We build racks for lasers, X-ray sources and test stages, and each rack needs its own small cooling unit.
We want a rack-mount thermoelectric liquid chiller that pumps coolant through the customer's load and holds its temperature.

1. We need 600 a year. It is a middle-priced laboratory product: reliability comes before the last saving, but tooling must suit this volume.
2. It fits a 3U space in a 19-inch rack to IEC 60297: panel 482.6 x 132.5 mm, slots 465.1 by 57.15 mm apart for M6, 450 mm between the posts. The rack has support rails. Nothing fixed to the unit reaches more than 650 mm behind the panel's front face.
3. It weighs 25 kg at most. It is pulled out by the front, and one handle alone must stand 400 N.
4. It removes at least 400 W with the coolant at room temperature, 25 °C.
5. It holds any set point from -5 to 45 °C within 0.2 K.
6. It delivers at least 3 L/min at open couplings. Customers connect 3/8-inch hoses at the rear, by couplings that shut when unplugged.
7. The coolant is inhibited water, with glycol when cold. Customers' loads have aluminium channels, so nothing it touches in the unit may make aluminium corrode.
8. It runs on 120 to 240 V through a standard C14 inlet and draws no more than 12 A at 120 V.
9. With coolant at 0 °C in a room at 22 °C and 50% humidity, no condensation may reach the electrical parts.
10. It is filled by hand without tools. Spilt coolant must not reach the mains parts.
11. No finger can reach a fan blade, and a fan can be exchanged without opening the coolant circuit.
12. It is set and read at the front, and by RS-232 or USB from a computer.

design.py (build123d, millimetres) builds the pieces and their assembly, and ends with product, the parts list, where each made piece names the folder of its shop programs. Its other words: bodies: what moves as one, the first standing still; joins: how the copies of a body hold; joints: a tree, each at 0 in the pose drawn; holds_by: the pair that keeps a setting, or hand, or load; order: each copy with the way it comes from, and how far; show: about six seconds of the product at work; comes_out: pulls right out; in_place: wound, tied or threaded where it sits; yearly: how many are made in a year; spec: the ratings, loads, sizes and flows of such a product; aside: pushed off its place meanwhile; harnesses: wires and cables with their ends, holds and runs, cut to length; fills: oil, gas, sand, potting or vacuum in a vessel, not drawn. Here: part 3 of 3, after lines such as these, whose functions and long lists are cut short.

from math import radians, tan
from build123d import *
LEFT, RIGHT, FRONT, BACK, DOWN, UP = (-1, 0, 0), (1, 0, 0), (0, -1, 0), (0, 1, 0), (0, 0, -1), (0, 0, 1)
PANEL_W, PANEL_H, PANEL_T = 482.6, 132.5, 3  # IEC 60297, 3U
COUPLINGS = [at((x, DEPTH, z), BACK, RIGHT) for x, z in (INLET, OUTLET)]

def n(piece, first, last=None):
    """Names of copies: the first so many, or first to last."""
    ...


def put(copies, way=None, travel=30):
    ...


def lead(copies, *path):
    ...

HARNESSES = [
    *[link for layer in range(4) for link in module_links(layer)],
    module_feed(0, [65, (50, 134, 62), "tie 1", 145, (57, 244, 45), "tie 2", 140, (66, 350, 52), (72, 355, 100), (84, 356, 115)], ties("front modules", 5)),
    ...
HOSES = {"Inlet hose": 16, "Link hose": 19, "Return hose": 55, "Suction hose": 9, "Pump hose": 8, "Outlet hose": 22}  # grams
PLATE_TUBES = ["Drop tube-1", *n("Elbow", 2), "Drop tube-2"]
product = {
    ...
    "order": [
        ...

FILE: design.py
        *[lead([c], (0, 10, 0), (0, 0, 40)) for c in ("Tunnel cover-1", "@bay cover")],
        put(n("Serrated washer", 6, 9), BACK), put(n("Rear screw", 4, 7), BACK, 40),  # the washers earth the covers
        put(["Rating label-1"], RIGHT),
        {"group": "cap", "steps": [put(["Cap-1"]), put(["Cap liner-1"], DOWN)]}, put(["@cap"], UP),
    ],
    "harnesses": HARNESSES,
    "show": [{"move": {"cap": 1080}, "seconds": 1.2}, {"move": {"cap": 0}, "seconds": 1}, {"move": {"power": 16}, "seconds": 0.4},
             {"light": True, "seconds": 0.6}, {"move": {"fan 1": 2160, "fan 2": 2160}, "seconds": 3, "steady": True}],
    "fills": [{"in": "Reservoir-1", "of": "water", "litres": 0.48}],  # with inhibitor, and with glycol under 5 C
    "spec": {
        "size": [PANEL_W, None, PANEL_H], "grams": 20000, "volts": 230, "watts": 1223, "bar": 1, "range_c": [-5, 45], "ip": 20,  # 120 to 240 V, wired for 120
        "meets": ["water", "glycol"],
        "wetted": n("Flat tube", 4) + n("Port header", 4) + n("Return header", 2) + n("Header plug", 2) + PLATE_TUBES + n("Hose barb", 4) + n("Coupling", 2)
        + [f"{name}-1" for name in (*HOSES, "Reservoir", "Reservoir base", "Cap liner", "Level switch", "Pump", "Tee", "Supply probe")],
        "mates": [["Front panel-1", "rack 19"]],
        "loads": [{"in": "Flat tube-1", "bar": 1.5}, {"on": "Handle-1", "newtons": 400, "way": FRONT}],
        "flows": [{"of": "water", "bar": 1, "in": COUPLINGS[0].position, "out": COUPLINGS[1].position, "bore": 6}],
    },
}
